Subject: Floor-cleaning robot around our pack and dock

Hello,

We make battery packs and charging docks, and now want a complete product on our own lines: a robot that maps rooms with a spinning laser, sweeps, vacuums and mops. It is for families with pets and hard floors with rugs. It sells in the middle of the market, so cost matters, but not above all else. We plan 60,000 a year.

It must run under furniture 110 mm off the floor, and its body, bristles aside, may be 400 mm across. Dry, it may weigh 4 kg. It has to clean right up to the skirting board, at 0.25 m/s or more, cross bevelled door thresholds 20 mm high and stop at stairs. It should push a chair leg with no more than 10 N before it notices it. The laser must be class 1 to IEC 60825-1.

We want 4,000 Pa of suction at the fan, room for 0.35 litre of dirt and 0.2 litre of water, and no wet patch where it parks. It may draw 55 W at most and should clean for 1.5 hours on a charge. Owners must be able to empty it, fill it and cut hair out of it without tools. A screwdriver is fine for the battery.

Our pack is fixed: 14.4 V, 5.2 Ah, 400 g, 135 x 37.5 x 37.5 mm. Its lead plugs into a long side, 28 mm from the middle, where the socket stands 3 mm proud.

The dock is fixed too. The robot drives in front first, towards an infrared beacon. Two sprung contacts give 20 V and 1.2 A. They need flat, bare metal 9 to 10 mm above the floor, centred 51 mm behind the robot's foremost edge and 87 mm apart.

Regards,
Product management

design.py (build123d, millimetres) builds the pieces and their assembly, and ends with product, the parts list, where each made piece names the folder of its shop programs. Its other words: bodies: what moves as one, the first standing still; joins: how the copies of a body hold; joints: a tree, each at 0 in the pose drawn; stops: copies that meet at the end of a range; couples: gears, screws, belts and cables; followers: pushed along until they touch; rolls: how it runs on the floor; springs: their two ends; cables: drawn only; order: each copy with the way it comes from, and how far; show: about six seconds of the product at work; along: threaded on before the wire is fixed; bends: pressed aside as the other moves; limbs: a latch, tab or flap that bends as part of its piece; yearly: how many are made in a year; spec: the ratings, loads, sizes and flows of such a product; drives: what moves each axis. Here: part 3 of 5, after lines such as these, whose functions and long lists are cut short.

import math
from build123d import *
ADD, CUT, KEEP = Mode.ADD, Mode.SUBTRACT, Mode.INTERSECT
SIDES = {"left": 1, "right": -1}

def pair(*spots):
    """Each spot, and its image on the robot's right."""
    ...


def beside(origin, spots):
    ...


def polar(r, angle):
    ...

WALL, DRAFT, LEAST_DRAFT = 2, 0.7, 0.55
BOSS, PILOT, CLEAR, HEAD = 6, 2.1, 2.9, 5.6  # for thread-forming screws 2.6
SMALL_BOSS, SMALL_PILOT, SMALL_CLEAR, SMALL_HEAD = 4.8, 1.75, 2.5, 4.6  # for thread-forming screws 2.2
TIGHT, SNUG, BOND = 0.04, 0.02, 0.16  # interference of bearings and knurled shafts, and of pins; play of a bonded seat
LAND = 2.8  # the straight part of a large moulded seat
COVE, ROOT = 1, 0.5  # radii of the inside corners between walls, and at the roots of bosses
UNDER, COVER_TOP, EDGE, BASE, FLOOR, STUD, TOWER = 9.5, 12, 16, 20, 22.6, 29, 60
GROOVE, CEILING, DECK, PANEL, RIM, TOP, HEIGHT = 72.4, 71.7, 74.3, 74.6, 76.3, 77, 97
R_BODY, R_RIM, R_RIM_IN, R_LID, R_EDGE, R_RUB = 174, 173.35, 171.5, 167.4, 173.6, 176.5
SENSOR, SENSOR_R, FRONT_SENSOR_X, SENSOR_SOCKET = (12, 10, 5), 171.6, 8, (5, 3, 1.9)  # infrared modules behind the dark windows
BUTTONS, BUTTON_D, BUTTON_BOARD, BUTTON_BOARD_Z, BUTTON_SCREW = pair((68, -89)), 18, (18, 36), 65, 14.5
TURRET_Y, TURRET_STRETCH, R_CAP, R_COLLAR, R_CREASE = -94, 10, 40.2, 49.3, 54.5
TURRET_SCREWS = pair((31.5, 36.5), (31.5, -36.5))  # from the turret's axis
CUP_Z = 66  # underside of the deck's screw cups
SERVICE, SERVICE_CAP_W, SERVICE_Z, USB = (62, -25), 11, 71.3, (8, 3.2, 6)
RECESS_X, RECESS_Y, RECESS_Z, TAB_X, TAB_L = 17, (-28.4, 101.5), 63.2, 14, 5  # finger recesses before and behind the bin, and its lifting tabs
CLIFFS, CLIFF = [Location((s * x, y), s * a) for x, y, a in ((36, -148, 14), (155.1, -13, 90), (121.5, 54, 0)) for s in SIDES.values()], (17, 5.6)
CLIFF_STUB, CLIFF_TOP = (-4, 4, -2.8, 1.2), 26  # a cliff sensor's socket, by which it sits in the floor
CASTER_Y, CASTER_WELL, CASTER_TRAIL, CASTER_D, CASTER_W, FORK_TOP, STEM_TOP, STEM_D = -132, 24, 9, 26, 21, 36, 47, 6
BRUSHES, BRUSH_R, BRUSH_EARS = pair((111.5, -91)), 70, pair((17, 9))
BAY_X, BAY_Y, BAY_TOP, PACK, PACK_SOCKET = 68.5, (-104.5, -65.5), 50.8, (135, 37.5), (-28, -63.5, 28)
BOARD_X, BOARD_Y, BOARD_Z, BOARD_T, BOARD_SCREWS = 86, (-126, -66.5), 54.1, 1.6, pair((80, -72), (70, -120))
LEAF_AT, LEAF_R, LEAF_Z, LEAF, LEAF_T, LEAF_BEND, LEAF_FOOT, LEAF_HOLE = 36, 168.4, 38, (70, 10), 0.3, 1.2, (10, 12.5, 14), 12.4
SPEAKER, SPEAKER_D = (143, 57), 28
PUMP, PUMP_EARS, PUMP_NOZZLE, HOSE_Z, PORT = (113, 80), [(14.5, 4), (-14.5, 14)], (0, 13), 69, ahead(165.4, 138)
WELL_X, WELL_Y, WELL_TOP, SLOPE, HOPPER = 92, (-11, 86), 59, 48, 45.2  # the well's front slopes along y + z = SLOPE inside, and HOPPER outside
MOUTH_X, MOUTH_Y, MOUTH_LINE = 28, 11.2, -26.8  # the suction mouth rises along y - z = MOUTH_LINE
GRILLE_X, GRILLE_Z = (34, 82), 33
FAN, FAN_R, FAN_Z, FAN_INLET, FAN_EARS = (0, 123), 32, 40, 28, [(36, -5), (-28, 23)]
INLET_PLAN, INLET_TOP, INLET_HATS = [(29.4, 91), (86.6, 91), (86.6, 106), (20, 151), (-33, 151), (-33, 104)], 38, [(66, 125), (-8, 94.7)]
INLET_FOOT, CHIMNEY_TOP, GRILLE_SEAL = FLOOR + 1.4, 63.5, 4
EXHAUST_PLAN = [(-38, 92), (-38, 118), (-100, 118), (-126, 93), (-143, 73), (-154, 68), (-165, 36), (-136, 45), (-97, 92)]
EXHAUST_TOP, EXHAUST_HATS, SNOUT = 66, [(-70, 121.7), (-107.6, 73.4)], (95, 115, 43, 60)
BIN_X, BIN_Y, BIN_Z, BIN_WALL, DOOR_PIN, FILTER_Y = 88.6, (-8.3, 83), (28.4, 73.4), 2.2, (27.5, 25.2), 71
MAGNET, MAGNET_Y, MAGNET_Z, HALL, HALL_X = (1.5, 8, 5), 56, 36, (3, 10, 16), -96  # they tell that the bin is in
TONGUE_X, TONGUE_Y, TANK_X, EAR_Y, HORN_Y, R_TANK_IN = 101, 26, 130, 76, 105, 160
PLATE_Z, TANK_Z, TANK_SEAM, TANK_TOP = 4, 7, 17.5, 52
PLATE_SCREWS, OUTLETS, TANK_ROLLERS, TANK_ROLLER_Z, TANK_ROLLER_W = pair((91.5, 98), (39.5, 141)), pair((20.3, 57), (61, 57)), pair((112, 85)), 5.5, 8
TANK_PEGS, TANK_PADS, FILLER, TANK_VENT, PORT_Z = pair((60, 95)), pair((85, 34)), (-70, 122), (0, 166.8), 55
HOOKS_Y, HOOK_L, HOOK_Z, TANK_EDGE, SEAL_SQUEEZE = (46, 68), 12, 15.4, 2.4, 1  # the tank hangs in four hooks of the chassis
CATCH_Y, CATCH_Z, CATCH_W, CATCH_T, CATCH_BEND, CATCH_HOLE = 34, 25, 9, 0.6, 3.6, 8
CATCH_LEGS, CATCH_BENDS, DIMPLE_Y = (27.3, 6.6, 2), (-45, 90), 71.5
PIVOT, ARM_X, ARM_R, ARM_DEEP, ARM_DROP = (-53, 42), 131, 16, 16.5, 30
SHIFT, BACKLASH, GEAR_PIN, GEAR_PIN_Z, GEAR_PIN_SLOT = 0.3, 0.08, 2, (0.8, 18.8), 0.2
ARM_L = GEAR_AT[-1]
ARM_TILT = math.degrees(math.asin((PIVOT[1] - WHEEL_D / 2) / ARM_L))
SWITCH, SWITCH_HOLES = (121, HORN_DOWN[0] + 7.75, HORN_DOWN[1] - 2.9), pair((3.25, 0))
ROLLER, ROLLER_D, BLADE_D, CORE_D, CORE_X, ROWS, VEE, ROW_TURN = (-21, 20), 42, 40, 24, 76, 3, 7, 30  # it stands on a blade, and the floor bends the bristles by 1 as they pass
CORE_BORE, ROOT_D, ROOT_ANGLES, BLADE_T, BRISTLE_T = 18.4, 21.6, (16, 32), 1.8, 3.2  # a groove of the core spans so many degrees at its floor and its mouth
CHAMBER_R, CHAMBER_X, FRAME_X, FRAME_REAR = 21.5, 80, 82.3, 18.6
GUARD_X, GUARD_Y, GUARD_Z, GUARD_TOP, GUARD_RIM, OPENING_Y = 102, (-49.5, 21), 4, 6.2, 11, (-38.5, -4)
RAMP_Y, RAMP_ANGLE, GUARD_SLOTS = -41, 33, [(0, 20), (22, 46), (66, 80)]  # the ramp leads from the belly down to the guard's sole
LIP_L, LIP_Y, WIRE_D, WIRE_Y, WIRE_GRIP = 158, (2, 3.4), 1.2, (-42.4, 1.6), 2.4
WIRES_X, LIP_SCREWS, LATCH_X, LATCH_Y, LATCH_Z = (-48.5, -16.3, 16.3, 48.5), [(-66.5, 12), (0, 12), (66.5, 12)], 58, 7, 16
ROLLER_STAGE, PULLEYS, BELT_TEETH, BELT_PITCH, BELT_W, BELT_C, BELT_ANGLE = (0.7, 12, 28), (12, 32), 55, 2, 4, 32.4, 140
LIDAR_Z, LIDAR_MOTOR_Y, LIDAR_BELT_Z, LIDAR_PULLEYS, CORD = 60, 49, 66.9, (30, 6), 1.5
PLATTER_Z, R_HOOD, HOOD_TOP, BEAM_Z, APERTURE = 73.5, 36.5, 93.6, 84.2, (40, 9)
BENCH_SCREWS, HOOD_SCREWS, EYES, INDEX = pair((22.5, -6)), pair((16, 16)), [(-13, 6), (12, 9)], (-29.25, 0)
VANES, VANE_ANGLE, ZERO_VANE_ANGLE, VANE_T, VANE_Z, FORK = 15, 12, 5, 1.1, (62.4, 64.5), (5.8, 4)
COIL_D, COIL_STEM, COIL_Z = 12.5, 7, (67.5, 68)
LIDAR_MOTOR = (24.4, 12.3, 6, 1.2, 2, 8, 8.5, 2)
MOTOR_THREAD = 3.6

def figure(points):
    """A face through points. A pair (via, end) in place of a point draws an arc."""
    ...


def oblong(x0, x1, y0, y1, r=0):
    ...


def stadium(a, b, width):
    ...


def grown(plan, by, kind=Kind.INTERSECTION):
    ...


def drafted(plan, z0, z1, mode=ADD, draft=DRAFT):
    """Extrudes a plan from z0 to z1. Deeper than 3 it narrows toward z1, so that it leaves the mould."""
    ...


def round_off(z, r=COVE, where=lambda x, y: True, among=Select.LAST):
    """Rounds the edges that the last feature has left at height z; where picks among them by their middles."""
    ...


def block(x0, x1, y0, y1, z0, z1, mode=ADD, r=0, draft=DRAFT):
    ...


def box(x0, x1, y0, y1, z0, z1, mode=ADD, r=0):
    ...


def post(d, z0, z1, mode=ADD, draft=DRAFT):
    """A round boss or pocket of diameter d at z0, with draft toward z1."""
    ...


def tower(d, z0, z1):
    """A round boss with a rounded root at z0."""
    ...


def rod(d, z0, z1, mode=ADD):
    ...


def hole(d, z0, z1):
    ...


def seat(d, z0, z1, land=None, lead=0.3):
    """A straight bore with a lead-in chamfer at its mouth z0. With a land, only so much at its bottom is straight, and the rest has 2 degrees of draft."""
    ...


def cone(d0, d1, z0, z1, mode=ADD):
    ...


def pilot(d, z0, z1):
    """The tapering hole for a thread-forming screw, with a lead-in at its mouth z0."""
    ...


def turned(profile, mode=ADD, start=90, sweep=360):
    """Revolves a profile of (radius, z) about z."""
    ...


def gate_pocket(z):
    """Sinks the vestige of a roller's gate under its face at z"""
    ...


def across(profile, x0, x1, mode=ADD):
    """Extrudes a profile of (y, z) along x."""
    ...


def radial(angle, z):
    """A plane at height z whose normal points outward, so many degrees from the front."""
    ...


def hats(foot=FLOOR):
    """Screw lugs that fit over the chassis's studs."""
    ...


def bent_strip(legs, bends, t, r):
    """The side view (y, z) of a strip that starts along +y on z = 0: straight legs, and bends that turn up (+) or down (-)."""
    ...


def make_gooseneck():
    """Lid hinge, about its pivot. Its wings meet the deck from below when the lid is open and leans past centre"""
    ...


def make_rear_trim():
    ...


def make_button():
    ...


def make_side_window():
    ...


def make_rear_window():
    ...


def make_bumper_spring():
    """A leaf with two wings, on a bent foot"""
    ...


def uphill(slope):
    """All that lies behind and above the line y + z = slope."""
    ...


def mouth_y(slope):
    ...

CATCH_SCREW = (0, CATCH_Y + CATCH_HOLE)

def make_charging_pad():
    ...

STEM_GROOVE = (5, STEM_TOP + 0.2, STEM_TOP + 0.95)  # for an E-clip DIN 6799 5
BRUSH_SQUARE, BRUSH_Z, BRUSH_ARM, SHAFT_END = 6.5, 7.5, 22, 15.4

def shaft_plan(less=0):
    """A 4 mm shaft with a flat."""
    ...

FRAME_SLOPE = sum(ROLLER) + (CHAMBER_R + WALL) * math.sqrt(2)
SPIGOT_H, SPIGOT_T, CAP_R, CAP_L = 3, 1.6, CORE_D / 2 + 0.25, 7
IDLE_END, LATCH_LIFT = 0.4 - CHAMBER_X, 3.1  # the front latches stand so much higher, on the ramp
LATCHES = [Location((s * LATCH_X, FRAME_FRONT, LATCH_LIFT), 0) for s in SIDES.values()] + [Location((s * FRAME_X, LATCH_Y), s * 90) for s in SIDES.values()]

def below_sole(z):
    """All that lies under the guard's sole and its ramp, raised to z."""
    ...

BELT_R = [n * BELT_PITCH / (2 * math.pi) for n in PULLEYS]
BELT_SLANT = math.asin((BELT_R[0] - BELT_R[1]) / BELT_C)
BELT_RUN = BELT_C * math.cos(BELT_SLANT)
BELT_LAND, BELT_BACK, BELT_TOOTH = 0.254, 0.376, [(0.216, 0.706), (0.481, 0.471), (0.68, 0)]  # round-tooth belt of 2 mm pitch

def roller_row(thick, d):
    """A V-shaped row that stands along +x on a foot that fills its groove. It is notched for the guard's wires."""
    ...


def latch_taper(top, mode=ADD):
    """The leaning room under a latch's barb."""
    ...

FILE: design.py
def make_guard():
    y0, y1 = GUARD_Y
    half, (front, rear) = WIRE_D / 2 + SNUG, WIRE_Y
    with BuildPart() as guard:
        block(-GUARD_X, GUARD_X, y0, y1, GUARD_RIM, GUARD_Z, r=3)
        chamfer(guard.faces().sort_by(Axis.Z)[0].edges(), 1.6)
        across(below_sole(GUARD_Z), -200, 200, CUT)
        with BuildPart(mode=CUT):
            block(1.8 - GUARD_X, GUARD_X - 1.8, y0 + 1.8, y1 - 1.8, GUARD_RIM, GUARD_TOP, r=1.2)
            round_off(GUARD_TOP, ROOT)
            across(below_sole(GUARD_TOP), -200, 200, CUT)
        box(-CHAMBER_X, CHAMBER_X, *OPENING_Y, GUARD_Z, GUARD_TOP, CUT)
        box(-CHAMBER_X, CHAMBER_X, LIP_Y[1] + 2.6, y1 - 2.5, GUARD_Z, GUARD_Z + 0.3, CUT, r=1)  # sunken panel behind the lip
        with BuildPart(mode=CUT):  # shallow slots in the ramp
            for x0, x1 in GUARD_SLOTS:
                for s in SIDES.values():
                    box(s * x0, s * x1, front - 2.4, front - 0.8, GUARD_Z, GUARD_RIM)
            across(below_sole(GUARD_Z + 0.5), -200, 200, KEEP)
        with Locations(*[(x, 0) for x in WIRES_X]):  # each wire slides forward in its groove, under a bridge; the squeegee then shuts the groove behind it
            box(-2, 2, front - 0.1, front + WIRE_GRIP, GUARD_TOP, GUARD_TOP + 1.6)
            box(-half, half, front - 0.1, rear + WIRE_GRIP + 0.3, GUARD_TOP - WIRE_D, GUARD_TOP, CUT)
            box(-half, half, front - 0.1, front + WIRE_GRIP, GUARD_Z, GUARD_TOP, CUT)
        box(-LIP_L / 2 - 0.1, LIP_L / 2 + 0.1, LIP_Y[0] - 0.05, LIP_Y[1] + 0.05, GUARD_Z, GUARD_TOP, CUT)
        with Locations((IDLE_END - CAP_L - 0.2, ROLLER[0])):  # keeps the roller on its stub
            block(-2, 0, -8, 8, GUARD_TOP, 15)
        with BuildPart(mode=Mode.PRIVATE) as barb:  # lets go at 10 N
            across([(-1.5, GUARD_TOP), (-1, GUARD_TOP), (-0.89, LATCH_Z - 0.05), (-0.2, LATCH_Z + 0.65), (-0.2, LATCH_Z + 1.1), (-1.15, LATCH_Z + 3), (-1.5, LATCH_Z + 3)], -5, 5)
            latch_taper(LATCH_Z + 3, KEEP)
        with BuildPart(mode=Mode.PRIVATE) as window:  # under the barb
            latch_taper(GUARD_TOP + 0.2)
            box(-5, 5, -3, -1, 0, LATCH_Z, CUT)
        with Locations(*LATCHES):
            add(window.part, mode=CUT)
            block(-4.2, 4.2, -2.25, -1, GUARD_TOP - 0.3, LATCH_Z + 3.2, draft=LEAST_DRAFT)
            add(barb.part)
        with Locations(*LIP_SCREWS):
            rod(7.6, GUARD_TOP, GUARD_TOP + 1.4)
            hole(SMALL_HEAD, GUARD_Z, GUARD_Z + 2)
            hole(SMALL_CLEAR, GUARD_Z, GUARD_TOP + 2)
    return guard.part


def make_guard_wire():
    """Keeps cords and rug fringes out of the roller; it springs back from 29 N at its middle."""
    with BuildPart() as wire:
        rod(WIRE_D, *WIRE_Y)
    return wire.part


LIP = [(OPENING_Y[1] + 0.5, GUARD_TOP), (LIP_Y[0], GUARD_TOP), (LIP_Y[0], 0), (LIP_Y[1], 0), (LIP_Y[1], GUARD_TOP + 1.6), (OPENING_Y[1] + 0.5, GUARD_TOP + 1.6)]


def make_squeegee():
    with BuildPart() as lip:
        across(LIP, -LIP_L / 2, LIP_L / 2)
    return lip.part


def make_lip_clamp():
    low = GUARD_TOP + 1.4
    with BuildPart() as bar:
        box(-LIP_L / 2, LIP_L / 2, -2.2, 15.5, low, low + WALL, r=1)
        block(1 - LIP_L / 2, LIP_L / 2 - 1, 0.6, 2.4, low + WALL, 17)  # baffle behind the roller
        round_off(low + WALL, 0.8)
        with Locations(*LIP_SCREWS):
            post(SMALL_BOSS, low + WALL, 13.6)
            hole(SMALL_PILOT, low, 13.6)
    return bar.part


BELLOWS_L = (HOPPER - FRAME_SLOPE) / math.sqrt(2)
BELLOWS = [(0.3, -1.3, 0), (2.1, -3.1, 0), (5.6, -2, 3.5), (BELLOWS_L - 1, -1, 0.6)]  # cuff, fold and neck: height, place down the slope, growth


def bellows_plan(place, more):
    x, y = MOUTH_X + SPIGOT_T - 0.2, (MOUTH_Y / 2 + SPIGOT_T - 0.2) * math.sqrt(2)
    return oblong(-x - more, x + more, place - y - more, place + y + more, 5.2 + more)


def bellows_room(wall):
    return Solid.make_loft([bellows_plan(place, growth + wall).wire().moved(Pos(0, 0, z)) for z, place, growth in BELLOWS], ruled=True)


def make_bellows():
    """Its cuff is stretched over the frame's spigot and follows it; its flange is bonded under the hopper. Rubber of 40 Shore A; z runs along the suction mouth"""
    neck, place, growth = BELLOWS[-1]
    with BuildPart() as bellows:
        drafted(bellows_plan(place, growth + 4), neck, BELLOWS_L)
        drafted(bellows_plan(place, growth), neck, BELLOWS_L, CUT)
        add(bellows_room(1.4))
        add(bellows_room(0), mode=CUT)
    return bellows.part


# ---------------------------------------------------------------- bin and ducts

def bin_lean(y):
    """How far the bin's outer walls have drawn in at y."""
    return (y - BIN_Y[0]) * math.tan(math.radians(LEAST_DRAFT))


def bin_section(less, r):
    return oblong(less - BIN_X, BIN_X - less, BIN_Z[0] + less, BIN_Z[1] - less, r)


FILTER_IN, BIN_SEAL = bin_lean(BIN_Y[1]) + 1.7, 4
MAGNET_SEAT = Location((bin_lean(MAGNET_Y) + 0.4 - BIN_X, MAGNET_Y, MAGNET_Z), -LEAST_DRAFT)
DOOR_LINE, DOOR_KNEE, SEAL_SEAT, SEAL_T, SEAL_W = sum(DOOR_PIN) + 0.3, 50.9, 1.35, 2, 3


def make_bin():
    front, rear = BIN_Y
    with BuildPart() as tub:
        with Locations(Plane.XZ):
            drafted(bin_section(0, 4), -front, -rear, draft=LEAST_DRAFT)
            drafted(bin_section(BIN_WALL, 2.4), -front, BIN_WALL - FILTER_Y, CUT, LEAST_DRAFT)
            drafted(bin_section(FILTER_IN - 0.1, 2), -rear, -FILTER_Y, CUT, LEAST_DRAFT)  # seat for the filter
            with GridLocations(42, 0, 4, 1):
                box(-19, 19, BIN_Z[0] + 7, BIN_Z[1] - 7, BIN_WALL - FILTER_Y, -FILTER_Y, CUT, r=3)
        across(uphill(DOOR_LINE), -200, 200, KEEP)
        with BuildPart(mode=CUT):  # rebate for the door's seals, inside a land that limits their squeeze
            with Locations(Plane.XZ):
                drafted(oblong(0.8 - BIN_X, BIN_X - 0.8, FLOOR, BIN_Z[1] - 0.8, 3.2), -front, -FILTER_Y, draft=LEAST_DRAFT)
            y, line = front + SEAL_SEAT, DOOR_LINE + SEAL_SEAT * math.sqrt(2)
            across([(y, 100), (y, line - y), (line, 0), (200, 0), (200, 100)], -200, 200, CUT)
        with BuildPart():  # runners, which also carry the door's pins
            with Locations(Plane.XZ):
                for s in SIDES.values():
                    block(s * (BIN_X - 3), s * (BIN_X - 0.5), FLOOR - 0.03, BIN_Z[0] + 2.2, 3 - DOOR_PIN[0], 2 - rear, draft=LEAST_DRAFT)
            across(uphill(SLOPE + 0.25), -200, 200, KEEP)
        with Locations(Plane.YZ.shift_origin((0, *DOOR_PIN))):
            hole(2.2, -BIN_X, BIN_X)
        with Locations(Plane.XZ):  # rear lifting tab
            block(-TAB_X, TAB_X, BIN_Z[1] - FILTER_IN + 0.1, BIN_Z[1] - bin_lean(rear), -rear, -rear - TAB_L - 0.5, draft=LEAST_DRAFT)
        with Locations(MAGNET_SEAT):  # groove for the magnet
            y, z = MAGNET[1] / 2 + 0.1, MAGNET[2] / 2 + 0.1
            across([(-y, -z), (30, -z - 0.4), (30, z + 0.4), (-y, z)], -1, 0, CUT)
    return tub.part


DOOR_INLET = (DOOR_PIN[0] - DOOR_PIN[1] - MOUTH_LINE) / math.sqrt(2)
DOOR_SWING, COLLAR_H, FLAP_T, FLAP_SWING = 185, 5, 0.5, 60
FLAP_ROOT = DOOR_INLET + 9.6

FLAP_PEGS = pair((12, FLAP_ROOT + 4))
DOOR_PIN_HOLE = 2 - 0.6 * SNUG  # polycarbonate bears little strain
DOOR_UPRIGHT = 8.5
DOOR_TIP = (DOOR_KNEE + DOOR_UPRIGHT + 1.4, 1.25 - DOOR_UPRIGHT)
DOOR_FRAME = Pos(0, *DOOR_PIN) * Rot(135, 0, 0)


def inlet_plan(more):
    return grown(figure([(-25, DOOR_INLET - 5), (25, DOOR_INLET - 5), (19, DOOR_INLET + 5), (-19, DOOR_INLET + 5)]), 3 + more, Kind.ARC)


def make_bin_door():
    """About its pins; y runs up the slope and z outward."""
    knee, top, knuckle = DOOR_KNEE, DOOR_UPRIGHT, BIN_X - 3.3
    with BuildPart() as door:
        across([(0, -0.15), (knee, -0.15), (knee + top, -0.15 - top), DOOR_TIP, (knee + 0.85, 1.85), (0, 1.85)], -BIN_X, BIN_X)
        fillet(door.edges().filter_by(Axis.X).sort_by_distance((0, knee, -0.15))[0], COVE)
        for s in SIDES.values():
            box(s * knuckle, s * 100, -3, 6, -3, 3, CUT)
            with Locations(Plane.YZ):
                rod(5, s * (knuckle - 8), s * knuckle)
                hole(DOOR_PIN_HOLE, s * (knuckle - 7), s * knuckle)
        drafted(inlet_plan(1.6), 0, -COLLAR_H)
        round_off(-0.15, ROOT)
        drafted(inlet_plan(0), 1.85, -COLLAR_H, CUT)
        block(-18, 18, FLAP_ROOT + 2.4, FLAP_ROOT + 5.6, 0, -COLLAR_H)  # ledge and lugs that the flap hangs on
        round_off(-0.15, ROOT)
        with Locations(*FLAP_PEGS):
            rod(2.9, -COLLAR_H, -COLLAR_H - 1.5)
        across(beside(DOOR_TIP, [(0, 0), polar(TAB_L, 45), polar(math.hypot(TAB_L, WALL), 45 + math.degrees(math.atan2(WALL, TAB_L))), polar(WALL, 135)]), -TAB_X, TAB_X)  # front lifting tab
        across([(knee - 0.5, 1.9), (knee + 10.5, -9.1), (knee + 14, -9.1), (knee + 14, 1.9)], BIN_X - 1.2, 100, CUT)  # rebate for the catch
    return door.part


def make_bin_flap():
    """Keeps the dirt in when the fan stops. Only the strip on the door's ledge is bonded; the air bends the rest open."""
    with BuildPart() as flap:
        left = [(32.6, DOOR_INLET - 9.5), (32.6, DOOR_INLET - 6), (22.5, FLAP_ROOT), (18, FLAP_ROOT + 8.7)]
        drafted(figure(left + [(-x, y) for x, y in left[::-1]]), 0, FLAP_T)
        with Locations(*FLAP_PEGS):
            hole(3, 0, FLAP_T)
    return flap.part


SEAL_X = BIN_X - 1.3


def make_door_seal():
    """On the door's slope"""
    left = [(SEAL_X - 2.1, 3.6), (SEAL_X - 2.1, 7.6), (SEAL_X, 7.6), (SEAL_X, DOOR_KNEE - 0.4), (SEAL_X - SEAL_W, DOOR_KNEE - 0.4), (SEAL_X - SEAL_W, 11.5), (SEAL_X - 7, 3.6 + SEAL_W)]
    with BuildPart() as seal:
        drafted(figure(left + [(-x, y) for x, y in left[::-1]]), 0, SEAL_T)
    return seal.part


def make_door_top_seal():
    """On the door's upright part, about its upper edge"""
    left = [(SEAL_X - 2, 0), (SEAL_X, 2), (SEAL_X, 10.7), (SEAL_X - SEAL_W, 10.7), (SEAL_X - SEAL_W, 4), (SEAL_X - 4, SEAL_W)]
    with BuildPart() as seal:
        drafted(figure(left + [(-x, y) for x, y in left[::-1]]), 0, SEAL_T)
    return seal.part


def make_bin_catch():
    """About the front end of the bin's left wall: x runs rearward, y up and z outward. A thumb lifts its front end off the door."""
    with BuildPart() as catch:
        drafted(figure([(10, -10.5), (37, -10.5), (37, 10.5), (10, 10.5), ((-0.5, 0), (10, -10.5))]), 0.2, 1.7)
        box(28, 37, -10.5, 10.5, 0, 0.2)
        box(-2.3, 3, 0, 5, 0.2, 1.7)
        with Locations(Plane.XZ):
            drafted(figure([(-1.2, 0.2), (-1.2, -0.7), (-1.6, -0.7), (-2.3, 0.2)]), 0, -5, draft=0)  # barb
        with Locations((10, 0)):
            for r in (3, 6):
                turned([(r - 0.5, 1.7), (r + 0.5, 1.7), (r + 0.3, 1.45), (r - 0.3, 1.45)], CUT)  # thumb grip
    return catch.part


def frame_gasket(plan, width, thick):
    with BuildPart() as gasket:
        drafted(plan, 0, thick, draft=0)
        drafted(grown(plan, -width), 0, thick, CUT, draft=0)
    return gasket.part


def dip_plan(more):
    """The bin's gasket dips round the rear finger recess."""
    return oblong(-RECESS_X - more, RECESS_X + more, RECESS_Z - 1.2 - more, TOP + 5, 2 + more)


def make_bin_gasket():
    with BuildPart() as gasket:
        for less, mode in ((0, ADD), (BIN_SEAL, CUT)):
            with BuildSketch(mode=Mode.PRIVATE) as plan:
                add(bin_section(bin_lean(BIN_Y[1]) + less, 5 - less))
                add(dip_plan(less), mode=CUT)
            drafted(plan.sketch, 0, BIN_SEAL, mode, draft=0)
    return gasket.part


def make_mouth_gasket():
    return frame_gasket(oblong(-MOUTH_X - 5.5, MOUTH_X + 5.5, -14, 14, 7), 4.5, 2.2)


GRILLE_PAD = (GRILLE_X[0] - GRILLE_SEAL, GRILLE_X[1] + GRILLE_SEAL, GRILLE_Z - GRILLE_SEAL, WELL_TOP + GRILLE_SEAL)
GRILLE_FACE = Pos(0, INLET_PLAN[0][1] + 0.3) * Rot(90 + DRAFT, 0, 0)  # leans as the well's wall does


def make_grille_gasket():
    """Between the well's notch and the inlet duct"""
    return frame_gasket(oblong(*GRILLE_PAD, 4.5), GRILLE_SEAL, GRILLE_SEAL)


def make_duct_gasket():
    """Between the inlet duct and the floor"""
    return frame_gasket(grown(figure(INLET_PLAN), 0.3), 3, 2)


def snout_plan(less, r):
    return oblong(SNOUT[0] + less, SNOUT[1] - less, SNOUT[2] + less, SNOUT[3] - less, r)


def make_outlet_gasket():
    return frame_gasket(snout_plan(-1.5, 4.5), 3.5, 2)


def make_fan_cushion():
    with BuildPart() as ring:
        rod(FAN_INLET + 22, 0, 3)
        hole(FAN_INLET + 2, 0, 3)
    return ring.part


def make_exhaust_foam():
    """Open-cell pad that quiets the exhaust"""
    with BuildPart() as pad:
        box(-11.5, 11.5, 0, EXHAUST_TOP - FLOOR - 1.5, 0, 6, r=1)
    return pad.part


def louvre_plan():
    with BuildSketch() as plan:
        with Locations((sum(GRILLE_X) / 2, (GRILLE_Z + WELL_TOP) / 2 - 1)):
            with GridLocations(0, 4.4, 1, 5):
                SlotOverall(GRILLE_X[1] - GRILLE_X[0] - 6, 3)
    return plan.sketch


def make_inlet_duct():
    """Leads the air from the filter to under the fan. Its louvres stand behind the notch in the well."""
    (x0, y0), (x1, _), (_, y1) = INLET_PLAN[:3]
    with BuildPart() as duct:
        drafted(figure(INLET_PLAN), INLET_FOOT, INLET_TOP)
        block(x0, x1, y0, y1, INLET_FOOT, CHIMNEY_TOP)
        with Locations(GRILLE_FACE):
            box(*GRILLE_PAD, 0, -1.5)
        with Locations(*INLET_HATS):
            hats(INLET_FOOT)
        with BuildPart(mode=CUT):
            drafted(grown(figure(INLET_PLAN), -WALL), INLET_FOOT, INLET_TOP - WALL)
            round_off(INLET_TOP - WALL)
        with BuildPart(mode=CUT):
            block(x0 + WALL, x1 - WALL, y0 + WALL, y1 - WALL, INLET_FOOT, CHIMNEY_TOP - WALL, r=2)
            round_off(CHIMNEY_TOP - WALL)
        with Locations(Plane.XZ):
            drafted(louvre_plan(), 5 - y0, -y0 - 4, CUT, draft=0)
        with Locations(FAN):
            hole(FAN_INLET + 2, INLET_TOP - WALL, INLET_TOP)
            with Locations(*FAN_EARS):
                post(BOSS, INLET_TOP, FAN_Z + 4)
                pilot(PILOT, FAN_Z + 4, INLET_TOP - 0.8)
    return duct.part


def make_exhaust_duct():
    """Leads the air from the fan to the right-hand vents"""
    with BuildPart() as duct:
        drafted(figure(EXHAUST_PLAN), FLOOR, EXHAUST_TOP)
        with Locations(*EXHAUST_HATS):
            hats()
        way = [*EXHAUST_PLAN[:5], *[(x - 12, y + dy) for (x, y), dy in zip(EXHAUST_PLAN[5:7], (-5.45, -3.72))], *EXHAUST_PLAN[7:]]
        with BuildPart(mode=CUT):
            with BuildSketch() as passage:
                add(grown(figure(way), -WALL))
                fillet(passage.vertices().group_by(Axis.X)[-1], WALL)
            drafted(passage.sketch, FLOOR, EXHAUST_TOP - WALL)
            round_off(EXHAUST_TOP - WALL)
        across(snout_plan(1.5, 2), EXHAUST_PLAN[0][0] + 1, EXHAUST_PLAN[0][0] - 4, CUT)
    return duct.part


# ---------------------------------------------------------------- water tank

def tank_plan():
    corner = (TANK_X, math.sqrt(R_EDGE**2 - TANK_X**2))
    left = [(TONGUE_X - 10, TONGUE_Y), (TONGUE_X, TONGUE_Y + 10), (TONGUE_X, EAR_Y), (TANK_X, EAR_Y)]
    return figure([*left, corner, ((0, R_EDGE), (-corner[0], corner[1])), *[(-x, y) for x, y in left[::-1]]])


def crescent(less):
    with BuildSketch() as plan:
        add(oblong(less - TANK_X, TANK_X - less, HORN_Y + less, 200))
        Circle(R_EDGE - less, mode=KEEP)
        Circle(R_TANK_IN + less, mode=CUT)
    return plan.sketch


def make_tank_base():
    bowl = lambda up: [(0, TANK_Z + up), (157 - up / 4, TANK_Z + up), (R_EDGE + 4, 17.5 + 1.1 * up), (R_EDGE + 4, 30), (0, 30)]
    floor = TANK_Z + WALL
    with BuildPart() as base:
        drafted(tank_plan(), TANK_SEAM, TANK_Z)
        turned(bowl(0), KEEP, start=-90)
        with BuildPart(mode=CUT):
            drafted(grown(tank_plan(), -WALL), TANK_SEAM, floor)
            round_off(floor)
            turned(bowl(WALL), KEEP, start=-90)
        with Locations(*TANK_ROLLERS):
            block(-6.5, 6.5, -8, 8, floor - 0.5, 13.3)
            with Locations(*pair((5.7, 0))):
                across([(-3.6, TANK_Z), (-3, TANK_ROLLER_Z - 0.5), ((0, TANK_ROLLER_Z - 3), (3, TANK_ROLLER_Z - 0.5)), (3.6, TANK_Z)], -1.2, 1.2)
            block(-TANK_ROLLER_W / 2 - 0.5, TANK_ROLLER_W / 2 + 0.5, -6, 6, TANK_Z, 11.3, CUT)
            with Locations(Plane.YZ.shift_origin((0, 0, TANK_ROLLER_Z))):
                hole(2 - SNUG, -7, 7)
        with Locations(*PLATE_SCREWS):
            post(SMALL_BOSS + 0.4, floor, 14.4)
            pilot(SMALL_PILOT, TANK_Z, 13)
        with Locations(*TANK_PEGS):
            post(5.6, floor, TANK_SEAM)
            post(2.7, TANK_SEAM, floor + 1, CUT)
        with Locations(*OUTLETS):
            rod(8, floor, floor + 1)
            hole(5, TANK_Z, floor + 1)
        for x in (-40, 0, 40):
            block(x - 0.7, x + 0.7, 100, 132, floor, TANK_SEAM - 3)  # baffles
        block(-22, 22, 163, 165, 12, 8)  # finger bar for pulling it out
        with Locations(*pair((21, 0))):
            block(-1, 1, 159.5, 164, 11, 8)
    return base.part


def make_tank_top():
    top = TANK_SEAM + WALL
    with BuildPart() as lid:
        drafted(tank_plan(), TANK_SEAM, top)
        box(-TONGUE_X - TANK_EDGE, TONGUE_X + TANK_EDGE, TONGUE_Y + 11, EAR_Y, TANK_SEAM, top)  # edges that run in the chassis's hooks
        drafted(crescent(0), top, TANK_TOP)
        round_off(top, where=lambda x, y: math.isclose(y, R_TANK_IN))
        with BuildPart(mode=CUT) as room:
            drafted(crescent(WALL), TANK_SEAM, TANK_TOP - WALL)
            fillet([edge for edge in room.edges() if (edge @ 0.5).Z > top], COVE)
        turned([(R_TANK_IN, TANK_TOP - 1.4), (R_TANK_IN + 1.8, TANK_TOP), (R_TANK_IN, TANK_TOP)], CUT, start=0, sweep=180)  # ramp for the port seal
        with Locations(PORT):
            hole(2.5, TANK_TOP - WALL, TANK_TOP)  # air from the pump
        with Locations(*TANK_PADS):
            cone(7, 5, top, BASE - 0.1)  # bear under the chassis, so that the tank's rear stays up against the port seal
        with Locations(*TANK_PEGS):
            rod(2.5, TANK_SEAM, TANK_SEAM - 3)
        with Locations(FILLER):
            rod(24, TANK_SEAM, TANK_SEAM - 2.4)
            hole(20.4, top, top - 1.8)
            hole(14, TANK_SEAM - 3, top)
        with Locations(TANK_VENT):  # lets the air out during filling; beside the stopper its recess has room for a fingernail
            box(-6, 11, -5.3, 5.3, TANK_TOP - WALL, TANK_TOP - WALL - 2.4)
            box(-4, 9, -4, 4, TANK_TOP, TANK_TOP - 1.8, CUT, r=3.9)
            hole(4, TANK_TOP - WALL - 3, TANK_TOP)
        with Locations((0, DIMPLE_Y)):  # detent for the catch
            box(-CATCH_W / 2 - 2.5, CATCH_W / 2 + 2.5, -4.5, 4.5, TANK_SEAM, TANK_SEAM - 1)
            across([(-2.95, top), (-1.75, top - 1.2), (1.75, top - 1.2), (2.95, top)], -CATCH_W / 2 - 0.5, CATCH_W / 2 + 0.5, CUT)
    return lid.part


def make_mop_plate():
    """A washable cloth is pulled over it, and its elastic hem sits in the rebate."""
    x = TONGUE_X + 0.5
    with BuildPart() as plate:
        with BuildSketch() as plan:
            add(figure([(10 - x, TONGUE_Y), (x - 10, TONGUE_Y), (x, TONGUE_Y + 10), (x, 108), ((0, 156), (-x, 108)), (-x, TONGUE_Y + 10)]))
            fillet(plan.vertices(), 8)
        drafted(plan.sketch, PLATE_Z, TANK_Z)
        chamfer(plate.faces().sort_by(Axis.Z)[0].edges(), 1)
        with BuildPart(mode=CUT):  # rebate for the hem
            drafted(grown(plan.sketch, 1), TANK_Z - 1, TANK_Z)
            drafted(grown(plan.sketch, -3), TANK_Z - 1, TANK_Z, CUT)
        with Locations(*PLATE_SCREWS):
            hole(SMALL_HEAD + 0.6, PLATE_Z, PLATE_Z + 1.9)
            hole(SMALL_CLEAR, PLATE_Z, TANK_Z)
        with Locations(*OUTLETS):
            hole(7.4, PLATE_Z, TANK_Z)
            hole(10.4, TANK_Z - 0.85, TANK_Z)  # clamps the outlet's flange
    return plate.part


def make_outlet():
    with BuildPart() as outlet:
        turned([(0.7, PLATE_Z + 1.2), (1.8, PLATE_Z + 0.4), (3.2, PLATE_Z + 0.4), (3.2, TANK_Z - 1), (4.9, TANK_Z - 1), (4.9, TANK_Z), (2.75, TANK_Z), (2.75, TANK_Z + 2.6),
                (2.35, TANK_Z + 3), (0.7, TANK_Z + 3)])
    return outlet.part


def make_filler_plug():
    top = TANK_SEAM + WALL - 0.3
    with BuildPart() as plug:
        turned([(0, top), (9.5, top), (9.5, top - 1.5), (7.25, top - 1.5), (7.25, top - 4.3), (6.5, top - 5), (5.2, top - 5), (5.2, top - 1.5), (0, top - 1.5)])
    return plug.part


def make_vent_stopper():
    top = TANK_TOP - 0.3
    with BuildPart() as stopper:
        turned([(0, top), (3.4, top), (3.4, top - 1.5), (2.2, top - 1.5), (2.2, top - 4.3), (1.6, top - 5), (0, top - 5)])
    return stopper.part


def make_port_seal():
    """Takes the pump's hose. Its foot, of 30 Shore A, is squeezed on the tank round the air hole by four times the tank's play"""
    foot = TANK_TOP - SEAL_SQUEEZE
    with BuildPart() as seal:
        turned([(1.5, foot), (3.2, foot), (3.9, TANK_TOP), (4.1, PORT_Z), (3.2, PORT_Z), (3.2, PORT_Z + 2.6), (1.5, PORT_Z + 3.4), (1.5, PORT_Z + 7), (0.7, PORT_Z + 7), (0.7, PORT_Z)])
    return seal.part


def make_tank_roller():
    with BuildPart() as roller:
        w = TANK_ROLLER_W / 2
        turned([(1.1, -w), (4, -w), ((5, 0), (4, w)), (1.1, w)])
        gate_pocket(w)
    return roller.part


def make_tank_catch():
    """Leaf whose nose presses into the tank's top, and holds it with 10 N"""
    with BuildPart() as leaf:
        with Locations((0, CATCH_Y, CATCH_Z)):
            across(bent_strip(CATCH_LEGS, CATCH_BENDS, CATCH_T, CATCH_BEND), -CATCH_W / 2, CATCH_W / 2)
        with Locations(CATCH_SCREW):
            hole(SMALL_CLEAR, CATCH_Z, CATCH_Z + CATCH_T)
    return leaf.part


# ---------------------------------------------------------------- lidar (about the turret's axis)

def make_lidar_base():
    top = LIDAR_Z + WALL
    with BuildPart() as base:
        with BuildSketch() as plan:
            RectangleRounded(71, 81, 4)
            add(stadium((0, 0), (0, LIDAR_MOTOR_Y), 27))
        drafted(plan.sketch, LIDAR_Z, top)
        post(36, top, top + 8)
        round_off(top)
        seat(32 + BOND, top + 8, top + 1, LAND)  # seat for a bearing 6804
        cone(28.8, 29, top, top + 1, CUT)
        cone(15.6, 15.4, top, top + 3)
        seat(COIL_D + BOND, LIDAR_Z, top + 3, LAND)
        with Locations(*[(x, -y) for x, y in HOOD_SCREWS]):
            hole(6, LIDAR_Z, top)  # a driver reaches the hood's screws
        with Locations(*TURRET_SCREWS):
            tower(6.6, top, CUP_Z)
            post(CLEAR + 0.15, CUP_Z, LIDAR_Z, CUT)
        with Locations((0, LIDAR_MOTOR_Y)):
            hole(LIDAR_MOTOR[2] + 0.1, LIDAR_Z, top)
            with Locations(*pair((LIDAR_MOTOR[6], 0))):
                hole(2.2, LIDAR_Z, top)
        with Locations(INDEX):
            box(-(FORK[0] + BOND) / 2, (FORK[0] + BOND) / 2, -(FORK[1] + BOND) / 2, (FORK[1] + BOND) / 2, LIDAR_Z, top, CUT)
    return base.part


def make_lidar_platter():
    """Its drum is the belt's large pulley."""
    r, under, ring = LIDAR_PULLEYS[0] - CORD / 2, PLATTER_Z - WALL, LIDAR_Z + 3
    bore, spigot, rim = (COIL_STEM + BOND) / 2, (20 - BOND) / 2, VANE_Z[1]
    with BuildPart() as platter:
        turned([(bore, PLATTER_Z), (r - 0.08, PLATTER_Z), (r, LIDAR_BELT_Z - 0.8), (r + 1.95, LIDAR_BELT_Z - 1), (r + 2, rim), (r - 1.8, rim), (r - 1.9, under), (11.6, under), (11.5, ring + 7),
                (spigot, ring + 7), (spigot, ring + 7 - LAND), (spigot - 0.14, ring + 0.4), (9.6, ring), (8.3, ring), (8, under), (bore, under)])
        round_off(under, ROOT, lambda x, y: math.hypot(x, y) > bore + 1)
        for k in range(VANES):  # vanes that pass through the index sensor; the narrow one marks the bearing zero
            turned([(r + side * VANE_T / 2, z) for side in (1, -1) for z in VANE_Z[::side]], start=k * 360 / VANES, sweep=VANE_ANGLE if k else ZERO_VANE_ANGLE)
        with Locations(*BENCH_SCREWS):
            post(SMALL_BOSS, under, under - 4)
            pilot(SMALL_PILOT, PLATTER_Z, under - 4)
        with Locations(*HOOD_SCREWS):
            hole(SMALL_CLEAR, under, PLATTER_Z)
    return platter.part


def eye_plan():
    """One opening for laser and lens."""
    with BuildSketch() as plan:
        with Locations((0, BEAM_Z)):
            SlotOverall(*APERTURE)
    return plan.sketch


def make_lidar_hood():
    rim = LIDAR_BELT_Z + 1.3
    with BuildPart() as hood:
        turned([(0, HOOD_TOP), (R_HOOD - 3.3, HOOD_TOP), ((R_HOOD - 1.2, HOOD_TOP - 0.9), (R_HOOD - 0.3, HOOD_TOP - 3)), (R_HOOD, rim), (R_HOOD - 2, rim), (R_HOOD - 2.25, HOOD_TOP - 3),
                (R_HOOD - 3.4, HOOD_TOP - 1.8), (0, HOOD_TOP - 1.8)])
        with Locations(*HOOD_SCREWS):
            post(SMALL_BOSS + 0.4, HOOD_TOP - 1.8, PLATTER_Z)
            pilot(SMALL_PILOT, PLATTER_Z, HOOD_TOP - 4)
        with Locations(Plane.XZ):
            drafted(eye_plan(), 20, 40, CUT, draft=0)
    return hood.part


def make_lidar_pulley():
    r, z = LIDAR_PULLEYS[1] - CORD / 2, LIDAR_BELT_Z
    with BuildPart() as part:
        turned([(0.98, z - 2.3), (r + 1.5, z - 2.3), (r + 1.5, z - 1.4), (r + 0.3, z - 0.7), ((r, z), (r + 0.3, z + 0.7)), (r + 1.5, z + 1.4), (r + 1.5, z + 2.3), (r - 1.2, z + 2.3), (r - 1.4, z - 0.3),
                (2.5, z - 0.3), (2.4, z + 2.3), (0.98, z + 2.3)])
    return part.part


# ---------------------------------------------------------------- boards

# Where the main board's sockets stand: along its side edges (y), its front and rear edges (x), and on its face
LOOM_Y, WHEEL_PLUG_Y, BRUSH_PLUG_Y = -85.5, -103.5, -116
FRONT_PLUG_X, PACK_PLUG_X, BLOWER_PLUG_X, ROLLER_PLUG_X, LIDAR_PLUG_X, SERVICE_PLUG_X, BUTTON_PLUG = 57, -45, -66, 40, -20, 20, (48, -89)
PAD_PLUG_X = {"left": 12, "right": 0}


def make_main_board():
    with BuildPart() as board:
        box(-BOARD_X, BOARD_X, *BOARD_Y, 0, BOARD_T, r=3)
        with Locations(*BOARD_SCREWS):
            hole(CLEAR, 0, BOARD_T)
    return board.part


def make_button_board():
    with BuildPart() as board:
        box(-BUTTON_BOARD[0] / 2, BUTTON_BOARD[0] / 2, -BUTTON_BOARD[1] / 2, BUTTON_BOARD[1] / 2, 0, BOARD_T, r=2)
        with Locations((0, BUTTON_SCREW), (0, -BUTTON_SCREW)):
            hole(SMALL_CLEAR, 0, BOARD_T)
    return board.part


# ---------------------------------------------------------------- bought parts

def make_screw(d, length, forming=True):
    head, high = (0.95 * d, 0.83 * d) if forming else {2: (2, 1.6), 2.5: (2.5, 2.1), 3: (2.8, 2.4)}[d]
    tip = (0.1 * d, 0.8 * d) if forming else (0.38 * d, 0.12 * d)
    with BuildPart() as screw:
        turned([(0, -length), (tip[0], -length), (d / 2, tip[1] - length), (d / 2, 0), (head, 0), (head, high / 2), (0.62 * head, high), (0, high)])
        with PolarLocations(0, 2, angular_range=180):
            box(-d / 2, d / 2, -0.11 * d, 0.11 * d, high, 0.35 * high, CUT)
    return screw.part


def make_pin(d, length):
    with BuildPart() as pin:
        rod(d, 0, length)
        chamfer(pin.edges().filter_by(GeomType.CIRCLE), d / 10)
    return pin.part


def make_grooved_pin(d, length, grooved):
    """Three grooves at its upper end throw up ridges, which bite into the plastic."""
    with BuildPart() as pin:
        add(make_pin(d, length))
        with PolarLocations(d / 2 - 0.17, 3):
            rod(0.4, length - grooved, length - 0.6)
    return pin.part


def make_ring(bore, outside, width, inner):
    """The inner or the outer ring of a ball bearing."""
    split = bore + 0.32 * (outside - bore)
    with BuildPart() as ring:
        rod(split if inner else outside, 0, width)
        hole(bore if inner else split + 0.1, 0, width)
    return ring.part


def make_e_clip():
    with BuildPart() as clip:
        rod(11, 0, 0.7)
        hole(STEM_GROOVE[0], 0, 0.7)
        drafted(figure([(0, -2), (6, -2.6), (6, 2.6), (0, 2)]), 0, 0.7, CUT)
    return clip.part


def make_motor(size, encoder=False):
    can, length, boss, boss_h, shaft, _, circle, thread = size
    with BuildPart() as motor:
        rod(can, 0, 2.5 - length)
        fillet(motor.faces().sort_by(Axis.Z)[-1].edges(), 0.9)
        rod(can - 1, 2.5 - length, -length)
        rod(boss, 0, boss_h)
        if encoder:  # Hall board with its socket
            rod(can - 2, -length, -length - 1)
            box(-4.5, 4.5, 6.5, 9.8, -length - 1, -length - 3.8)
        else:
            rod(boss, -length, -length - 2)
            with Locations(*pair((can / 3, 0))):
                box(-0.2, 0.2, -1.3, 1.3, -length, -length - 2.5)
        hole(shaft + 0.04, boss_h, -length - 4 if encoder else -6)
        with Locations(*pair((circle, 0))):
            hole(thread, 0, -MOTOR_THREAD)
    return motor.part


def make_motor_shaft(size, encoder=False):
    length, shaft, out = size[1], size[4], size[5]
    with BuildPart() as rotor:
        rod(shaft, out, -length - 3.6 if encoder else -5.9)
        chamfer(rotor.faces().sort_by(Axis.Z)[-1].edges(), 0.2)
        if encoder:
            rod(11, -length - 1.4, -length - 3.6)  # magnet disc
    return rotor.part


def make_gear_motor():
    with BuildPart() as motor:
        rod(28, FLOOR, FLOOR + 14)
        rod(8, FLOOR, BASE)
        with Locations((0, -2.5)):
            rod(21, FLOOR + 14, FLOOR + 36)
            with Locations(*pair((6, 0))):
                box(-0.2, 0.2, -1, 1, FLOOR + 36, FLOOR + 38.5)
        for ear in BRUSH_EARS:
            drafted(stadium((0, 0), ear, 7), STUD, STUD + WALL)
        with Locations(*BRUSH_EARS):
            hole(CLEAR, STUD, STUD + WALL)
        hole(4.04, BASE, FLOOR + 8)
    return motor.part


def make_gear_motor_shaft():
    with BuildPart() as shaft:
        rod(4, BASE - 0.5, FLOOR + 7.9)
        drafted(shaft_plan(), BASE - 0.5, SHAFT_END, draft=0)
    return shaft.part


def make_tuft():
    """Nylon bristles in a ferrule. Free, they would point 12 degrees down; they lie bent by 7 on the floor, and reach 5 past the rubbing strip"""
    with BuildPart() as tuft:
        for x, z, wide, high in ((BRUSH_ARM - 1.5, 5.6, 3, 2.6), (36, 2.2, 6, 1.8), (52, 0.6, 9, 1.2), (BRUSH_R, 0.4, 12, 0.8)):
            with BuildSketch(Plane.YZ.offset(x)):
                with Locations((0, z)):
                    Rectangle(wide, high)
        loft(ruled=True)
        with Locations((BRUSH_ARM, 0)):
            rod(3, 5.5, BRUSH_Z + LAND)
    return tuft.part


def make_bristle_row():
    return roller_row(BRISTLE_T, ROLLER_D)


def belt_point(s, h):
    """The point s along the belt from the top of the motor's pulley, and h outside its pitch line."""
    (r1, r2), a = BELT_R, BELT_SLANT
    wrap = r2 * (math.pi - 2 * a)
    if s < BELT_RUN:
        return (r1 + h) * math.sin(a) + s * math.cos(a), (r1 + h) * math.cos(a) - s * math.sin(a)
    if s < BELT_RUN + wrap:
        t = math.pi / 2 - a - (s - BELT_RUN) / r2
        return BELT_C + (r2 + h) * math.cos(t), (r2 + h) * math.sin(t)
    s -= BELT_RUN + wrap
    if s < BELT_RUN:
        return BELT_C + (r2 + h) * math.sin(a) - s * math.cos(a), -(r2 + h) * math.cos(a) - s * math.sin(a)
    t = a - math.pi / 2 - (s - BELT_RUN) / r1
    return (r1 + h) * math.cos(t), (r1 + h) * math.sin(t)


def loop_plan(r1, r2, c):
    """The outline of a belt round two pulleys, the second at x = c."""
    a = math.degrees(math.acos((r1 - r2) / c))
    (x1, y1), (x2, y2) = polar(r1, a), polar(r2, a)
    return figure([(x1, y1), ((-r1, 0), (x1, -y1)), (c + x2, -y2), ((c + r2, 0), (c + x2, y2))])


def make_toothed_belt():
    half = [(u, -BELT_LAND - depth) for u, depth in BELT_TOOTH]
    tooth = [(-u, h) for u, h in half[::-1]] + half
    with BuildPart() as belt:
        drafted(loop_plan(BELT_R[0] + BELT_BACK, BELT_R[1] + BELT_BACK, BELT_C), -BELT_W / 2, BELT_W / 2, draft=0)
        drafted(figure([belt_point((k + 0.5) * BELT_PITCH + u, h) for k in range(BELT_TEETH) for u, h in tooth]), -BELT_W / 2, BELT_W / 2, CUT, draft=0)
    return belt.part


def make_lidar_belt():
    path = loop_plan(*LIDAR_PULLEYS, LIDAR_MOTOR_Y).outer_wire()
    with BuildPart() as belt:
        with BuildSketch(Plane(path @ 0, z_dir=path % 0)):
            Circle(CORD / 2)
        sweep(path=path)
    return belt.part


def make_ranging_module():
    """Laser, lens and line sensor on one bench."""
    with BuildPart() as bench:
        box(-18.5, 18.5, -15, -6, PLATTER_Z, BEAM_Z + 5.5, r=1)
        box(-17, 17, -6, -4.5, PLATTER_Z + 2, BEAM_Z + 5.5)
        for ear in BENCH_SCREWS:
            drafted(stadium((ear[0] / 2, -11), ear, 6), PLATTER_Z, PLATTER_Z + 1.5)
        with Locations(*BENCH_SCREWS):
            hole(SMALL_CLEAR, PLATTER_Z, PLATTER_Z + 2)
        with Locations(Plane.XZ):
            for x, d in EYES:
                with Locations((x, BEAM_Z)):
                    rod(d, 15, 22)
                    hole(d - 2, 21, 22)
    return bench.part


def make_transmitter_coil():
    """Feeds the head across an air gap; the ranges come back by infrared through the hole in its middle."""
    with BuildPart() as coil:
        rod(COIL_D, LIDAR_Z, COIL_Z[0])
        rod(15, LIDAR_Z, LIDAR_Z - 0.5)
        hole(3, COIL_Z[0] - 2, COIL_Z[0])
    return coil.part


def make_receiver_coil():
    with BuildPart() as coil:
        rod(COIL_D, COIL_Z[1], PLATTER_Z - WALL)
        rod(COIL_STEM, PLATTER_Z - WALL, PLATTER_Z + 1)
        hole(3, COIL_Z[1], COIL_Z[1] + 2)
    return coil.part


def make_index_sensor():
    """A fork whose beam the platter's vanes break."""
    x, y = FORK[0] / 2, FORK[1] / 2
    with BuildPart() as sensor:
        box(-x, x, -y, y, LIDAR_Z, VANE_Z[1] - 0.3)
        box(-1.2, 1.2, -y, y, LIDAR_Z + WALL, VANE_Z[1], CUT)
        box(-x - 1, x + 1, -y - 1, y + 1, LIDAR_Z - 0.6, LIDAR_Z)
    return sensor.part


def make_blower():
    y0, y1, z0, z1 = SNOUT[0] - FAN[1], SNOUT[1] - FAN[1], *SNOUT[2:]
    end = EXHAUST_PLAN[0][0] + 1
    with BuildPart() as blower:
        rod(2 * FAN_R, FAN_Z, z1 + 1)
        fillet(blower.edges().filter_by(GeomType.CIRCLE), 3)
        across(oblong(y0, y1, z0, z1, 3), end, 0)
        rod(38, z1 + 1, z1 + 8)  # motor and driver
        for ear in FAN_EARS:
            drafted(stadium((0, 0), ear, 7), FAN_Z + 4, FAN_Z + 6)
        with Locations(*FAN_EARS):
            hole(CLEAR, FAN_Z + 4, FAN_Z + 6)
        hole(2 * FAN_R - 4, FAN_Z + 2, z1 - 1)
        across(oblong(y0 + 1.5, y1 - 1.5, z0 + 1.5, z1 - 1.5, 1.5), end, 0, CUT)
        hole(FAN_INLET, FAN_Z, FAN_Z + 2)
        hole(3.04, z1 - 1, z1 + 6)
    return blower.part


def make_impeller():
    back = SNOUT[3] - 3
    with BuildPart() as impeller:
        rod(50, back, back + 1.2)
        with PolarLocations(0, 9):
            drafted(figure([(10, 0), ((17.5, 4), (21, 12.6)), (20, 13), ((16.8, 4.8), (10, 1))]), FAN_Z + 4, back, draft=0)
        turned([(0, back - 7), (3, back - 7), (8, back), (0, back)])
        rod(3, back, back + 8.9)
    return impeller.part


def make_battery():
    """Eight 18650 cells with their protection board, in shrink wrap."""
    length, side = PACK
    with BuildPart() as pack:
        with Locations(Plane.YZ):
            with GridLocations(side / 2, side / 2, 2, 2):
                rod(side / 2 - 0.02, 1 - length / 2, length / 2 - 1)
            box(-side / 2 + 1.5, side / 2 - 1.5, -side / 2 + 1.5, side / 2 - 1.5, 1 - length / 2, length / 2 - 1, r=8)
            for s in SIDES.values():
                box(-side / 2, side / 2, -side / 2, side / 2, s * length / 2, s * (length / 2 - 22), r=9)
        with Locations((PACK_SOCKET[0], 0, PACK_SOCKET[2] - COVER_TOP - side / 2)):
            box(-5.5, 5.5, 0, PACK_SOCKET[1] - sum(BAY_Y) / 2, -2.6, 2.6)  # socket for the lead
    return pack.part


def make_battery_pad():
    with BuildPart() as pad:
        box(-9, 9, -12, 12, 0, 2, r=1)
    return pad.part


FILTER_DEEP, FILTER_RIM, PLENUM, PLEATS = BIN_Y[1] - FILTER_Y, FILTER_IN + 3, 2.5, 8


def make_filter():
    """HEPA paper. Its pleats lie level and stand back from the gasket, so that the clean air runs along them to the notch in the well, through 300 mm2."""
    low, step = BIN_Z[0] + FILTER_RIM, (BIN_Z[1] - BIN_Z[0] - 2 * FILTER_RIM) / PLEATS / 2
    folds = [(low + k * step, PLENUM + k % 2 * (FILTER_DEEP - PLENUM - 1.3)) for k in range(2 * PLEATS + 1)]
    with BuildPart() as hepa:
        across(folds + [(u, v + 1) for u, v in folds[::-1]], FILTER_RIM - BIN_X, BIN_X - FILTER_RIM)
    return hepa.part


def make_filter_frame():
    """Soft, with a bead that seals it and holds it in the bin."""
    with BuildPart() as frame:
        drafted(bin_section(FILTER_IN, 2), 0, FILTER_DEEP, draft=0)
        drafted(bin_section(FILTER_IN - 0.45, 2.4), 3, 4)
        drafted(bin_section(FILTER_RIM, 0), 0, FILTER_DEEP, CUT, draft=0)
        with BuildPart():  # a blind panel backs the gasket's dip
            drafted(dip_plan(BIN_SEAL), 0, WALL)
            drafted(bin_section(FILTER_IN, 2), 0, WALL, KEEP)
    return frame.part

SENSOR_BACK = SENSOR_R - 0.5 - SENSOR[2]


def make_infrared_sensor():
    """An emitter and a receiver in one case; z points outward."""
    with BuildPart() as sensor:
        box(-SENSOR[0] / 2, SENSOR[0] / 2, -SENSOR[1] / 2, SENSOR[1] / 2, SENSOR_BACK, SENSOR_BACK + SENSOR[2])
        with Locations(*pair((2.8, 0))):
            hole(3.4, SENSOR_R - 2, SENSOR_R)
        wide, high, deep = SENSOR_SOCKET
        box(-wide / 2, wide / 2, SENSOR[1] / 2 - high, SENSOR[1] / 2, SENSOR_BACK, SENSOR_BACK + deep, CUT)  # socket for its lead
    return sensor.part


def make_cliff_sensor():
    x, y = CLIFF[0] / 2, CLIFF[1] / 2
    with BuildPart() as sensor:
        box(-x, x, -y, y, UNDER + 0.8, COVER_TOP)
        box(-x - 1.2, x + 1.2, -y, y, COVER_TOP, BASE)
        box(-0.4, 0.4, -y, y, UNDER + 0.2, COVER_TOP)  # divider between emitter and receiver
        box(*CLIFF_STUB, BASE, CLIFF_TOP, r=1)
        drafted(grown(oblong(*CLIFF_STUB), -0.8), CLIFF_TOP, CLIFF_TOP - 3, CUT)  # socket for its lead
    return sensor.part


def make_bin_magnet():
    with BuildPart() as magnet:
        Box(*MAGNET, align=(Align.MAX, Align.CENTER, Align.CENTER))
    return magnet.part


def make_bin_sensor():
    with BuildPart() as sensor:
        Box(*HALL, align=(Align.CENTER, Align.CENTER, Align.MIN))
    return sensor.part


def make_service_socket():
    x, y, under = USB[0] / 2, USB[1] / 2, SERVICE_Z - WALL
    with BuildPart() as socket:
        box(-x, x, -y, y, SERVICE_Z - USB[2], SERVICE_Z)
        box(-x - 2, x + 2, -y - 1, y + 1, under - 1, under)
        box(-3.45, 3.45, -0.925, 0.925, SERVICE_Z, SERVICE_Z - 3.5, CUT, r=0.5)  # for a USB micro-B plug
    return socket.part


def make_light_barrier():
    with BuildPart() as barrier:
        box(-6, 6, -13.5, -3.5, STUD, STUD + 6)
        box(-2.8, 2.8, -14, -6.5, STUD, STUD + 6, CUT)
        drafted(stadium((0, -1.5), (0, 0), 7), STUD, STUD + WALL)
        hole(CLEAR, STUD, STUD + WALL)
    return barrier.part


SWITCH_HINGE, SWITCH_T = (-5.4, 5.3), 5.8


def make_drop_switch():
    with BuildPart() as case:
        box(-6.4, 6.4, -1.5, 5, 0, SWITCH_T)
        with Locations(*SWITCH_HOLES):
            hole(2, 0, SWITCH_T)
        with Locations(SWITCH_HINGE):
            hole(1.3, 1.2, SWITCH_T - 1.2)
        with GridLocations(5.08, 0, 3, 1):
            box(-0.25, 0.25, -5, -1.5, 2.3, 3.5)
    return case.part


def make_drop_switch_lever():
    with BuildPart() as lever:
        with Locations(Location(SWITCH_HINGE, 12.5)):
            rod(1.2, 1.3, SWITCH_T - 1.3)
            box(0, 10.8, -0.15, 0.15, 1.3, SWITCH_T - 1.3)
    return lever.part


def make_tact_switch():
    with BuildPart() as body:
        box(-3, 3, -3, 3, 0, 3.5)
        hole(3.6, 2.4, 3.5)
        hole(4.6, 2.4, 3.1)
        with GridLocations(7.4, 4.5, 2, 2):
            box(-0.8, 0.8, -0.35, 0.35, 0, 0.3)
    return body.part


def make_tact_plunger():
    with BuildPart() as plunger:
        rod(3.5, 2.7, 7)
        rod(4.4, 2.7, 3.1)
    return plunger.part


def make_speaker():
    with BuildPart() as speaker:
        r = SPEAKER_D / 2
        turned([(0, -3), (7, -3), (7, -1), (r - 2, 0), (r, 0), (r, 2), (r - 1.5, 2), (4, 0.6), ((2, 1.2), (0, 1.4))])
    return speaker.part


def make_pump():
    with BuildPart() as pump:
        with Locations(Plane.XZ):
            drafted(stadium((-3, STUD + 1), (3, STUD + 1), 13), 18, -2, draft=0)
        box(-10, 10, 2, 18, STUD - 6, STUD + 8, r=2)
        with Locations(PUMP_NOZZLE):
            rod(3, STUD + 8, STUD + 13)
            hole(1.6, STUD + 6, STUD + 13)
        for ear in PUMP_EARS:
            drafted(stadium((0, ear[1]), ear, 7), STUD, STUD + WALL)
        with Locations(*PUMP_EARS):
            hole(CLEAR, STUD, STUD + WALL)
    return pump.part


def make_air_valve():
    """Its lips are preloaded: the pump's 50 mbar open them, the 4.4 mbar with which a full tank sucks don't, so that it doesn't drip."""
    under = TANK_TOP - WALL
    with BuildPart() as valve:
        turned([(0, under - 5), (0.6, under - 5), (1.5, under - 0.8), (2, under - 0.8), (2, under), (1.4, under), (1.4, TANK_TOP - 0.2), (0.6, TANK_TOP - 0.2), (0.6, under - 1), (0, under - 4)])
    return valve.part


def make_hose():
    """From the pump's nozzle to the port seal's, stretched over both."""
    nozzle = beside(PUMP, [PUMP_NOZZLE])[0]
    with BuildPart() as hose:
        with BuildLine() as way:
            FilletPolyline((*nozzle, STUD + 8.5), (*nozzle, HOSE_Z), (*PORT, HOSE_Z), (*PORT, PORT_Z + 3.6), radius=7.5)
        with BuildSketch(Plane((*nozzle, STUD + 8.5))):
            Circle(2.25)
            Circle(1.25, mode=CUT)
        sweep(path=way.line)
    return hose.part


# ---------------------------------------------------------------- where the pieces stand

def from_above(spots, z):
    return [Pos(x, y, z) for x, y in spots]


def from_below(spots, z):
    return [Pos(x, y, z) * Rot(180, 0, 0) for x, y in spots]


def on_slope(slope):
    """On the suction mouth's line, where it crosses y + z = slope."""
    return Pos(0, mouth_y(slope), slope - mouth_y(slope)) * Rot(-45, 0, 0)


ALONG_X = Plane.YZ.location
ARMS = [Plane((s * ARM_X, *PIVOT), x_dir=(0, *polar(1, -ARM_TILT)), z_dir=(s, 0, 0)).location for s in SIDES.values()]
AXLES = [arm * Location((ARM_L, 0), (s - 1) * ARM_TILT) for arm, s in zip(ARMS, SIDES.values())]
SWITCHES = [Pos(*SWITCH) * Pos(0, 0, SWITCH_T) * Rot(180, 0, 0), Pos(-SWITCH[0], *SWITCH[1:]) * Rot(0, 0, 180)]
SWEEPERS = [Location(spot, math.degrees(math.atan2(spot[1], spot[0])) + 90) for spot in BRUSHES]
DRIVE, ROLLER_AXIS = Pos(FRAME_X, 0) * ALONG_X, ALONG_X * Pos(*ROLLER)
CASTER, LIDAR = Pos(0, CASTER_Y), Pos(0, TURRET_Y)
SCANNER, FLAP = LIDAR * Rot(0, 0, 180), DOOR_FRAME * Pos(0, 0, -COLLAR_H - FLAP_T)
CASTER_AXLE = CASTER * Pos(0, CASTER_TRAIL, CASTER_D / 2) * ALONG_X
LEAVES = [radial(s * LEAF_AT, LEAF_Z + LEAF_FOOT[1] + LEAF_BEND + LEAF_T).location * Rot(180, 0, 0) * Pos(0, 0, -LEAF_R) for s in SIDES.values()]
BIN_CATCH_Z, FOAM_AT, FOAM_TURN, PAD_X = 62.5, (-150, 55), 21, 56.5

if __name__ == "__main__":
    screw, small_screw = make_screw(2.6, 8), make_screw(2.2, 6.5)
    long_screw, drive_screw, switch_screw = make_screw(2.6, 14), make_screw(2.2, 19), make_screw(1.8, 9.5)
    wheel_motor_screw, roller_motor_screw, lidar_motor_screw = make_screw(3, 5, forming=False), make_screw(2.5, 5, forming=False), make_screw(2, 4, forming=False)
    gear_pin, wire = make_pin(GEAR_PIN, 18), make_guard_wire()
    door_pin, roller_pin, shaft_pin = make_grooved_pin(2, 10, 5), make_grooved_pin(2, 12, 1.8), make_grooved_pin(3, 16, 8)
    wheel_outer, wheel_inner, small_outer, small_inner = make_ring(5, 11, 5, False), make_ring(5, 11, 5, True), make_ring(3, 7, 3, False), make_ring(3, 7, 3, True)
    gooseneck, rear_trim, button, button_board = make_gooseneck(), make_rear_trim(), make_button(), make_button_board()
    tact_switch, tact_plunger, side_window, rear_window = make_tact_switch(), make_tact_plunger(), make_side_window(), make_rear_window()
    infrared_sensor, cliff_sensor, light_barrier, leaf = make_infrared_sensor(), make_cliff_sensor(), make_light_barrier(), make_bumper_spring()
    charging_pad, battery_pad, drop_switch, lever = make_charging_pad(), make_battery_pad(), make_drop_switch(), make_drop_switch_lever()
